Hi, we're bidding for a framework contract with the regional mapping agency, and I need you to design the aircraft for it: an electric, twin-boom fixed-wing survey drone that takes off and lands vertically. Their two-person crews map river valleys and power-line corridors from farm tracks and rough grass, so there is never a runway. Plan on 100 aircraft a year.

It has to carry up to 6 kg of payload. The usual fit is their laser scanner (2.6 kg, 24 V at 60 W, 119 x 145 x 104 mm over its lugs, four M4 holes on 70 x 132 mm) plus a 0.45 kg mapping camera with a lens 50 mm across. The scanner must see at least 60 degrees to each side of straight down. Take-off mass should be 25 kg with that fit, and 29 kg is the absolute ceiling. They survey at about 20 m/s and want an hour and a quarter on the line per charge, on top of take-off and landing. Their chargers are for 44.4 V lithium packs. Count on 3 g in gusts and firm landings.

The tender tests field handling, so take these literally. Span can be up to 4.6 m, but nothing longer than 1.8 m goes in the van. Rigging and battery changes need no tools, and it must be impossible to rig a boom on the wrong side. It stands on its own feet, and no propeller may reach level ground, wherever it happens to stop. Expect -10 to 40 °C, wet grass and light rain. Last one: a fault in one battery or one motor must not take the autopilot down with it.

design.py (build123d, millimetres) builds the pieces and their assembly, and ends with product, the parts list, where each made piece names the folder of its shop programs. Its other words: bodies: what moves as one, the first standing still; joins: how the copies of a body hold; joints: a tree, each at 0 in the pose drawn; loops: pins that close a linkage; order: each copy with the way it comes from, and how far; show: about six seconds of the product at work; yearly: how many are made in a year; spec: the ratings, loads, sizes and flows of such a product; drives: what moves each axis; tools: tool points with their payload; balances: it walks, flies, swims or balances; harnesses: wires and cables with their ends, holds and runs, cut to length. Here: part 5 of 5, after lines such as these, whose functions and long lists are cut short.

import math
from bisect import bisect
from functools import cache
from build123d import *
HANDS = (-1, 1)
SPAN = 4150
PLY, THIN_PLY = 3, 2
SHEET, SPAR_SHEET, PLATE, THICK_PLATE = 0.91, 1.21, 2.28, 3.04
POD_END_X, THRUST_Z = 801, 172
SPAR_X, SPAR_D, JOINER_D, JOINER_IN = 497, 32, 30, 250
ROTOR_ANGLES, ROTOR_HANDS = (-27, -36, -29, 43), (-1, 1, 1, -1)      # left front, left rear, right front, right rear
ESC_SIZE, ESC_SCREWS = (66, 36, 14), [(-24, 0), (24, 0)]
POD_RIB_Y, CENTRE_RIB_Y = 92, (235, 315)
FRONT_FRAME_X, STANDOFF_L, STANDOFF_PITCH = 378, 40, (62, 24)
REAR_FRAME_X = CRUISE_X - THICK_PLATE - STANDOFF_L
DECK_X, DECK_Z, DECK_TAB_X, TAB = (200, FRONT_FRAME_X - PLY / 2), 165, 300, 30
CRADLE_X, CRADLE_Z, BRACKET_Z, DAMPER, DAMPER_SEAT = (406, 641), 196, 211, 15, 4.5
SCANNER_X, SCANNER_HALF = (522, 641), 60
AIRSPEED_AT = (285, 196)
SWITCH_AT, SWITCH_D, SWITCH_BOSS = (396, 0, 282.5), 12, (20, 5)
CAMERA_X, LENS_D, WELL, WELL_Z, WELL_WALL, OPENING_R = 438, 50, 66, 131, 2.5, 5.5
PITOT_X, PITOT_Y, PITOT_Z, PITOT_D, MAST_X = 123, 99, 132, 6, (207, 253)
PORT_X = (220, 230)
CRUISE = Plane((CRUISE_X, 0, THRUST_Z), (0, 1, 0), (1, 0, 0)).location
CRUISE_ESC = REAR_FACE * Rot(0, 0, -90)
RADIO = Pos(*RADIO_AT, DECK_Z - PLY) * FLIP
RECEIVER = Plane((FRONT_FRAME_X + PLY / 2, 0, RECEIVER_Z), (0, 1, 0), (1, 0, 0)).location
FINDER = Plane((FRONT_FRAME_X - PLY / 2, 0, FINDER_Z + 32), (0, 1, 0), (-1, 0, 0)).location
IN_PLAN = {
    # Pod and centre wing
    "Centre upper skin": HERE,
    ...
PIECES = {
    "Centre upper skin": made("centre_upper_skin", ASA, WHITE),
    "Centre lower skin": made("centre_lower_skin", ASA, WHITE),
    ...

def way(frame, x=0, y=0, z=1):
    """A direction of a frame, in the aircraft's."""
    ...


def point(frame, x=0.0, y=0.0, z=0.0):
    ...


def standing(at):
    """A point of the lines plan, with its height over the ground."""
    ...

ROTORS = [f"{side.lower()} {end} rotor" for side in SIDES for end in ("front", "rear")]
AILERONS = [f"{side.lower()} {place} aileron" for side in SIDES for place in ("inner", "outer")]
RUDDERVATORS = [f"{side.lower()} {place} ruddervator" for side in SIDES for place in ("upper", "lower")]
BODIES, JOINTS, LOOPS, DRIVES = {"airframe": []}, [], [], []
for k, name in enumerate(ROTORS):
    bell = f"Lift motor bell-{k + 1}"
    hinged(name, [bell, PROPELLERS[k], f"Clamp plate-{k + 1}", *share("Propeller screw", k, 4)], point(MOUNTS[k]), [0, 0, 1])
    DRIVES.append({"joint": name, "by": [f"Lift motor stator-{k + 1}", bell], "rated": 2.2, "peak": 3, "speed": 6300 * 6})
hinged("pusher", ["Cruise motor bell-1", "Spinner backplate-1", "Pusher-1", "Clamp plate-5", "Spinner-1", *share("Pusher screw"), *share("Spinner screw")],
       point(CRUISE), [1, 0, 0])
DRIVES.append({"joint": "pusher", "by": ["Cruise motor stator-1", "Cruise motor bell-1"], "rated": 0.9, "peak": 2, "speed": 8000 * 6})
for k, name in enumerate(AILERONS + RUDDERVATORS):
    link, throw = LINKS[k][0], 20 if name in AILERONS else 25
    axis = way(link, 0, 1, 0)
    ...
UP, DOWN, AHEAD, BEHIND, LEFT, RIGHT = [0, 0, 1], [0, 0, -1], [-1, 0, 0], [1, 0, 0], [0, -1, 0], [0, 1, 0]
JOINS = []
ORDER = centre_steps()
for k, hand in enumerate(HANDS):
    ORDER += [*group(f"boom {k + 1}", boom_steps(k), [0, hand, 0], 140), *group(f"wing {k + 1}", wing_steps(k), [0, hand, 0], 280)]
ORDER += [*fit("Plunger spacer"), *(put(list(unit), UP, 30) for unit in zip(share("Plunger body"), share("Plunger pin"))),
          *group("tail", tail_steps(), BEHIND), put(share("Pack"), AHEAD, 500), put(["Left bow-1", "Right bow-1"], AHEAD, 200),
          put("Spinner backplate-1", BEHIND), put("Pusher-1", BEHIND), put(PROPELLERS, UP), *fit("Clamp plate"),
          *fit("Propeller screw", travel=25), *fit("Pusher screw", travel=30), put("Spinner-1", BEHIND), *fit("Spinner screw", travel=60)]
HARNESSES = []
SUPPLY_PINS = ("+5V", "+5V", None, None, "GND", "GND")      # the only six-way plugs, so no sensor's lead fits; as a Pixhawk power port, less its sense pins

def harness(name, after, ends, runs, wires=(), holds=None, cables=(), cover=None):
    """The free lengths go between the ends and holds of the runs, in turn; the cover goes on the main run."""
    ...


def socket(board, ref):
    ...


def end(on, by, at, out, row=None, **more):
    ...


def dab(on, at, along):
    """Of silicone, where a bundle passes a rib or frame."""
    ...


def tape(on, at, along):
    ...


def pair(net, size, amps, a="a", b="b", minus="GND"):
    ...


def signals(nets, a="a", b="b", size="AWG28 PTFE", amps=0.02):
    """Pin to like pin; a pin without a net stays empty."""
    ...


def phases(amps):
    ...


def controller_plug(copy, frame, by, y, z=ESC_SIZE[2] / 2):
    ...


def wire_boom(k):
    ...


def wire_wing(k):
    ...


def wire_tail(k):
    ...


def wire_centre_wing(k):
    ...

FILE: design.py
def wire_pod():
    def serial(name):
        return "+5V_AUX", f"{name}_TX", f"{name}_RX", "GND"

    flight, power, after, controller = "Flight board-1", "Power board-1", "@centre root 2", "Cruise controller-1"
    harness("Cruise controller lead", after,
            {"a": socket(power, "J3"), "b": controller_plug(controller, CRUISE_ESC, "XT60", -10, 4.5),
             "c": socket(flight, "J4"), "d": controller_plug(controller, CRUISE_ESC, "JST GH 3", -8, 11.2)},
            [["a", [354, -54, 236], "frame"], ["c", [290, -30, 215], [345, -36, 248], "frame"],
             ["frame", [SPAR_X, -67, 243], [600, -66.5, 232], [645, -66, 229], "split"], ["split", [693, -18, 233], "b"], ["split", "d"]],
            pair("VCRUISE", "AWG12 silicone", 20) + signals(("GND", "CRUISE", "PARKED"), "c", "d", "AWG26 PTFE"),
            {"frame": dab("Front frame-1", [FRONT_FRAME_X, -56, 248.8], BEHIND), "split": {"at": [676, -44, 230], "along": [0.6, 0.8, 0]}}, cover="braid")
    harness("Cruise motor lead", after,
            {"a": controller_plug(controller, CRUISE_ESC, "MR60", 8.5), "b": end("Cruise motor base-1", "lead", point(CRUISE, 21, 0, 3), RIGHT, UP, pitch=4.8)},
            [["a", [686, 18, 235], [674, 38, 224], [682, 54, 205], "frame", [732, 60, 188], [749, 45, 175], "b"]], phases(24),
            {"frame": dab("Rear frame-1", [REAR_FRAME_X - THICK_PLATE / 2, 58, 202.5], BEHIND)}, cover="sleeve")
    harness("Parking lead", after,
            {"a": end(controller, "JST GH 3", point(CRUISE_ESC, 0, -ESC_SIZE[1] / 2, 10), LEFT, UP),
             "b": end("Cruise motor base-1", "lead", point(CRUISE, -21, 0, 2), LEFT, UP, pitch=1.3)},
            [["a", [694, -42, THRUST_Z], [706, -52, THRUST_Z], [737, -52, THRUST_Z], [749, -40, THRUST_Z], "b"]], signals(("+5V", "INDEX", "GND")), cover="twisted")
    harness("Flight board supply", after, {"a": socket(power, "J5"), "b": socket(flight, "J3")}, [["a", [289, 0, 203], "b"]],
            signals(SUPPLY_PINS, size="AWG26 PTFE", amps=0.6))
    harness("Receiver lead", after, {"a": socket(flight, "J5"), "b": end("Satellite receiver-1", "JST GH 4", point(RECEIVER, -10, -14, 8), DOWN, RIGHT)},
            [["a", [295, -16, 200], [FRONT_FRAME_X, -10, 196], "b"]], signals(serial("GNSS"), amps=0.2), cover="twisted")
    harness("Radio lead", after, {"a": socket(flight, "J6"), "b": end("Radio-1", "JST GH 4", point(RADIO, -29, 0, 6), AHEAD, RIGHT)},
            [["a", [205, 24, 196], [193, 24, 176], [202, 25, 157], "b"]], signals(serial("RADIO"), amps=0.6), cover="twisted")
    harness("Range finder lead", after, {"a": socket(flight, "J7"), "b": end("Range finder-1", "JST GH 4", point(FINDER, -15, 0, 19), AHEAD, RIGHT)},
            [["a", [205, -18, 196], [193, -18, 176], [202, -17, 157], "deck", "b"]], signals(serial("RANGE"), amps=0.15),
            {"deck": tape("Deck-1", [276, -16, DECK_Z - PLY - 1.3], BEHIND)}, cover="twisted")
    sensor = IN_PLAN["Airspeed sensor"][0]
    harness("Airspeed lead", after, {"a": socket(flight, "J8"), "b": end("Airspeed sensor-1", "JST GH 4", point(sensor, 12, 8), BEHIND, UP, keyed="labelled")},
            [["a", [288, 48, 200], [304, 78, 198], [313, 94, 196], "b"]], signals(("+5V_AUX", "SCL", "SDA", "GND")), cover="twisted")
    harness("Arming lead", "@back",
            {"a": socket(flight, "J10"), "b": end("Arming switch-1", "solder", point(Pos(SWITCH_AT), 0, 0.3, -21.5), RIGHT, BEHIND, pitch=4, after="Switch nut-1")},
            [["a", [280, 14, 225], [350, 36, 244], "frame", [394, 36, 254], "b"]], signals(("GND", "ARM")),
            {"frame": dab("Front frame-1", [FRONT_FRAME_X, 50, 252], BEHIND)}, cover="twisted")
    for name, x, z in (("Pitot hose", PORT_X[0], 5), ("Static hose", PORT_X[1], -5)):
        harness(name, "@belly", {"a": end("Pitot probe-1", "fitting", [x, PITOT_Y, PITOT_Z + 36], UP), "b": end("Airspeed sensor-1", "fitting", point(sensor, -12, 6, z), AHEAD)},
                [["a", [x + 10, PITOT_Y, AIRSPEED_AT[1] + z - 5], "b"]], cables=[{"kind": "silicone hose 3x2", "d": 3, "from": "a", "to": "b"}])
    aerial = IN_PLAN["Aerial"][0]
    harness("Aerial lead", "@belly", {"a": end("Radio-1", "SMA", point(RADIO, 29, -11, 8), BEHIND), "b": end("Aerial-1", "lead", point(aerial, -24, 0, 2), way(aerial, -1, 0, 0))},
            [["a", [FRONT_FRAME_X, 58, 157], [400, 90, 160], "front", "rear", "b"]], cables=[{"kind": "coax RG178", "d": 1.8, "from": "a", "to": "b"}],
            holds={name: tape("Pod rib-2", [x, POD_RIB_Y + PLY / 2 + 1.1, 175], BEHIND) for name, x in (("front", 450), ("rear", 620))})
    harness("Scanner supply", "@payload", {"a": socket(power, "J4"), "b": end("Scanner-1", "XT30", [SCANNER_X[0], 51, 160], AHEAD, UP)},
            [["a", [360, 66, 212], "frame", [398, 72, 192], [420, 62, 168], "b"]], pair("+24V", "AWG20 silicone", 2.8),
            {"frame": dab("Front frame-1", [FRONT_FRAME_X, 75.8, 208], BEHIND)})
    harness("Scanner data", "@payload", {"a": socket(flight, "J9"), "b": end("Scanner-1", "JST GH 3", [SCANNER_X[0], 43, 178], AHEAD, UP)},
            [["a", [295, 24, 202], [360, 38, 200], [FRONT_FRAME_X, 44, 194], [410, 47, 180], "b"]], signals(("SCAN_TX", "SCAN_RX", "GND")), cover="twisted")
    harness("Scanner timing", "@payload",
            {"a": end("Satellite receiver-1", "JST GH 5", point(RECEIVER, -22, -14, 8), DOWN, RIGHT), "b": end("Scanner-1", "JST GH 5", [SCANNER_X[0], -43, 178], AHEAD, UP)},
            [["a", [392, -32, 190], [415, -47, 178], "b"]], signals(("PPS", "GND", "NMEA", "EVENT", "GND")), cover="twisted")
    harness("Camera lead", "Camera-1", {"a": end("Scanner-1", "JST GH 4", [SCANNER_X[0], -20, 160], AHEAD, RIGHT), "b": end("Camera-1", "JST GH 4", [CAMERA_X + 32, -10, 165], BEHIND, RIGHT)},
            [["a", "b"]], signals(("+12V", "TRIGGER", "EXPOSED", "GND"), amps=0.5), cover="twisted")


wire_pod()
for k in (0, 1):
    for wire in (wire_centre_wing, wire_boom, wire_wing, wire_tail):
        wire(k)

# ================================================================ The product


def lift(turns):
    return {name: 360 * turns * hand for name, hand in zip(ROTORS, ROTOR_HANDS)}


def steer(roll, pitch, yaw):
    return ({f"{name} servo": roll * HANDS[k // 2] for k, name in enumerate(AILERONS)}
            | {f"{name} servo": pitch + yaw * HANDS[k // 2] for k, name in enumerate(RUDDERVATORS)})


product = {
    "name": "Twin-boom VTOL survey aircraft",
    "yearly": 100,
    "pieces": PIECES,
    "bodies": BODIES,
    "joins": JOINS,
    "joints": JOINTS,
    "loops": LOOPS,
    "drives": DRIVES,
    "tools": [{"on": "Payload cradle-1", "at": standing([sum(CRADLE_X) / 2, 0, CRADLE_Z]), "payload_kg": 6}],      # includes the scanner and camera that are drawn
    "balances": True,
    "harnesses": HARNESSES,
    "order": ORDER,
    "show": [{"move": lift(3), "seconds": 1.5, "steady": True},                                    # climb
             {"move": lift(5) | {"pusher": -720} | steer(0, -25, 0), "seconds": 1, "steady": True},   # transition
             {"move": {"pusher": -1440} | steer(20, 0, 25), "seconds": 1, "steady": True},            # survey turns
             {"move": {"pusher": -2160} | steer(-20, 0, -25), "seconds": 1, "steady": True},
             {"move": lift(8) | steer(0, 0, 0), "seconds": 1.5, "steady": True}],                  # landing
    "spec": {"size": [None, SPAN, None], "grams": 25000, "volts": 44.4},      # take-off mass with a usual scanner; 29 kg at most
}
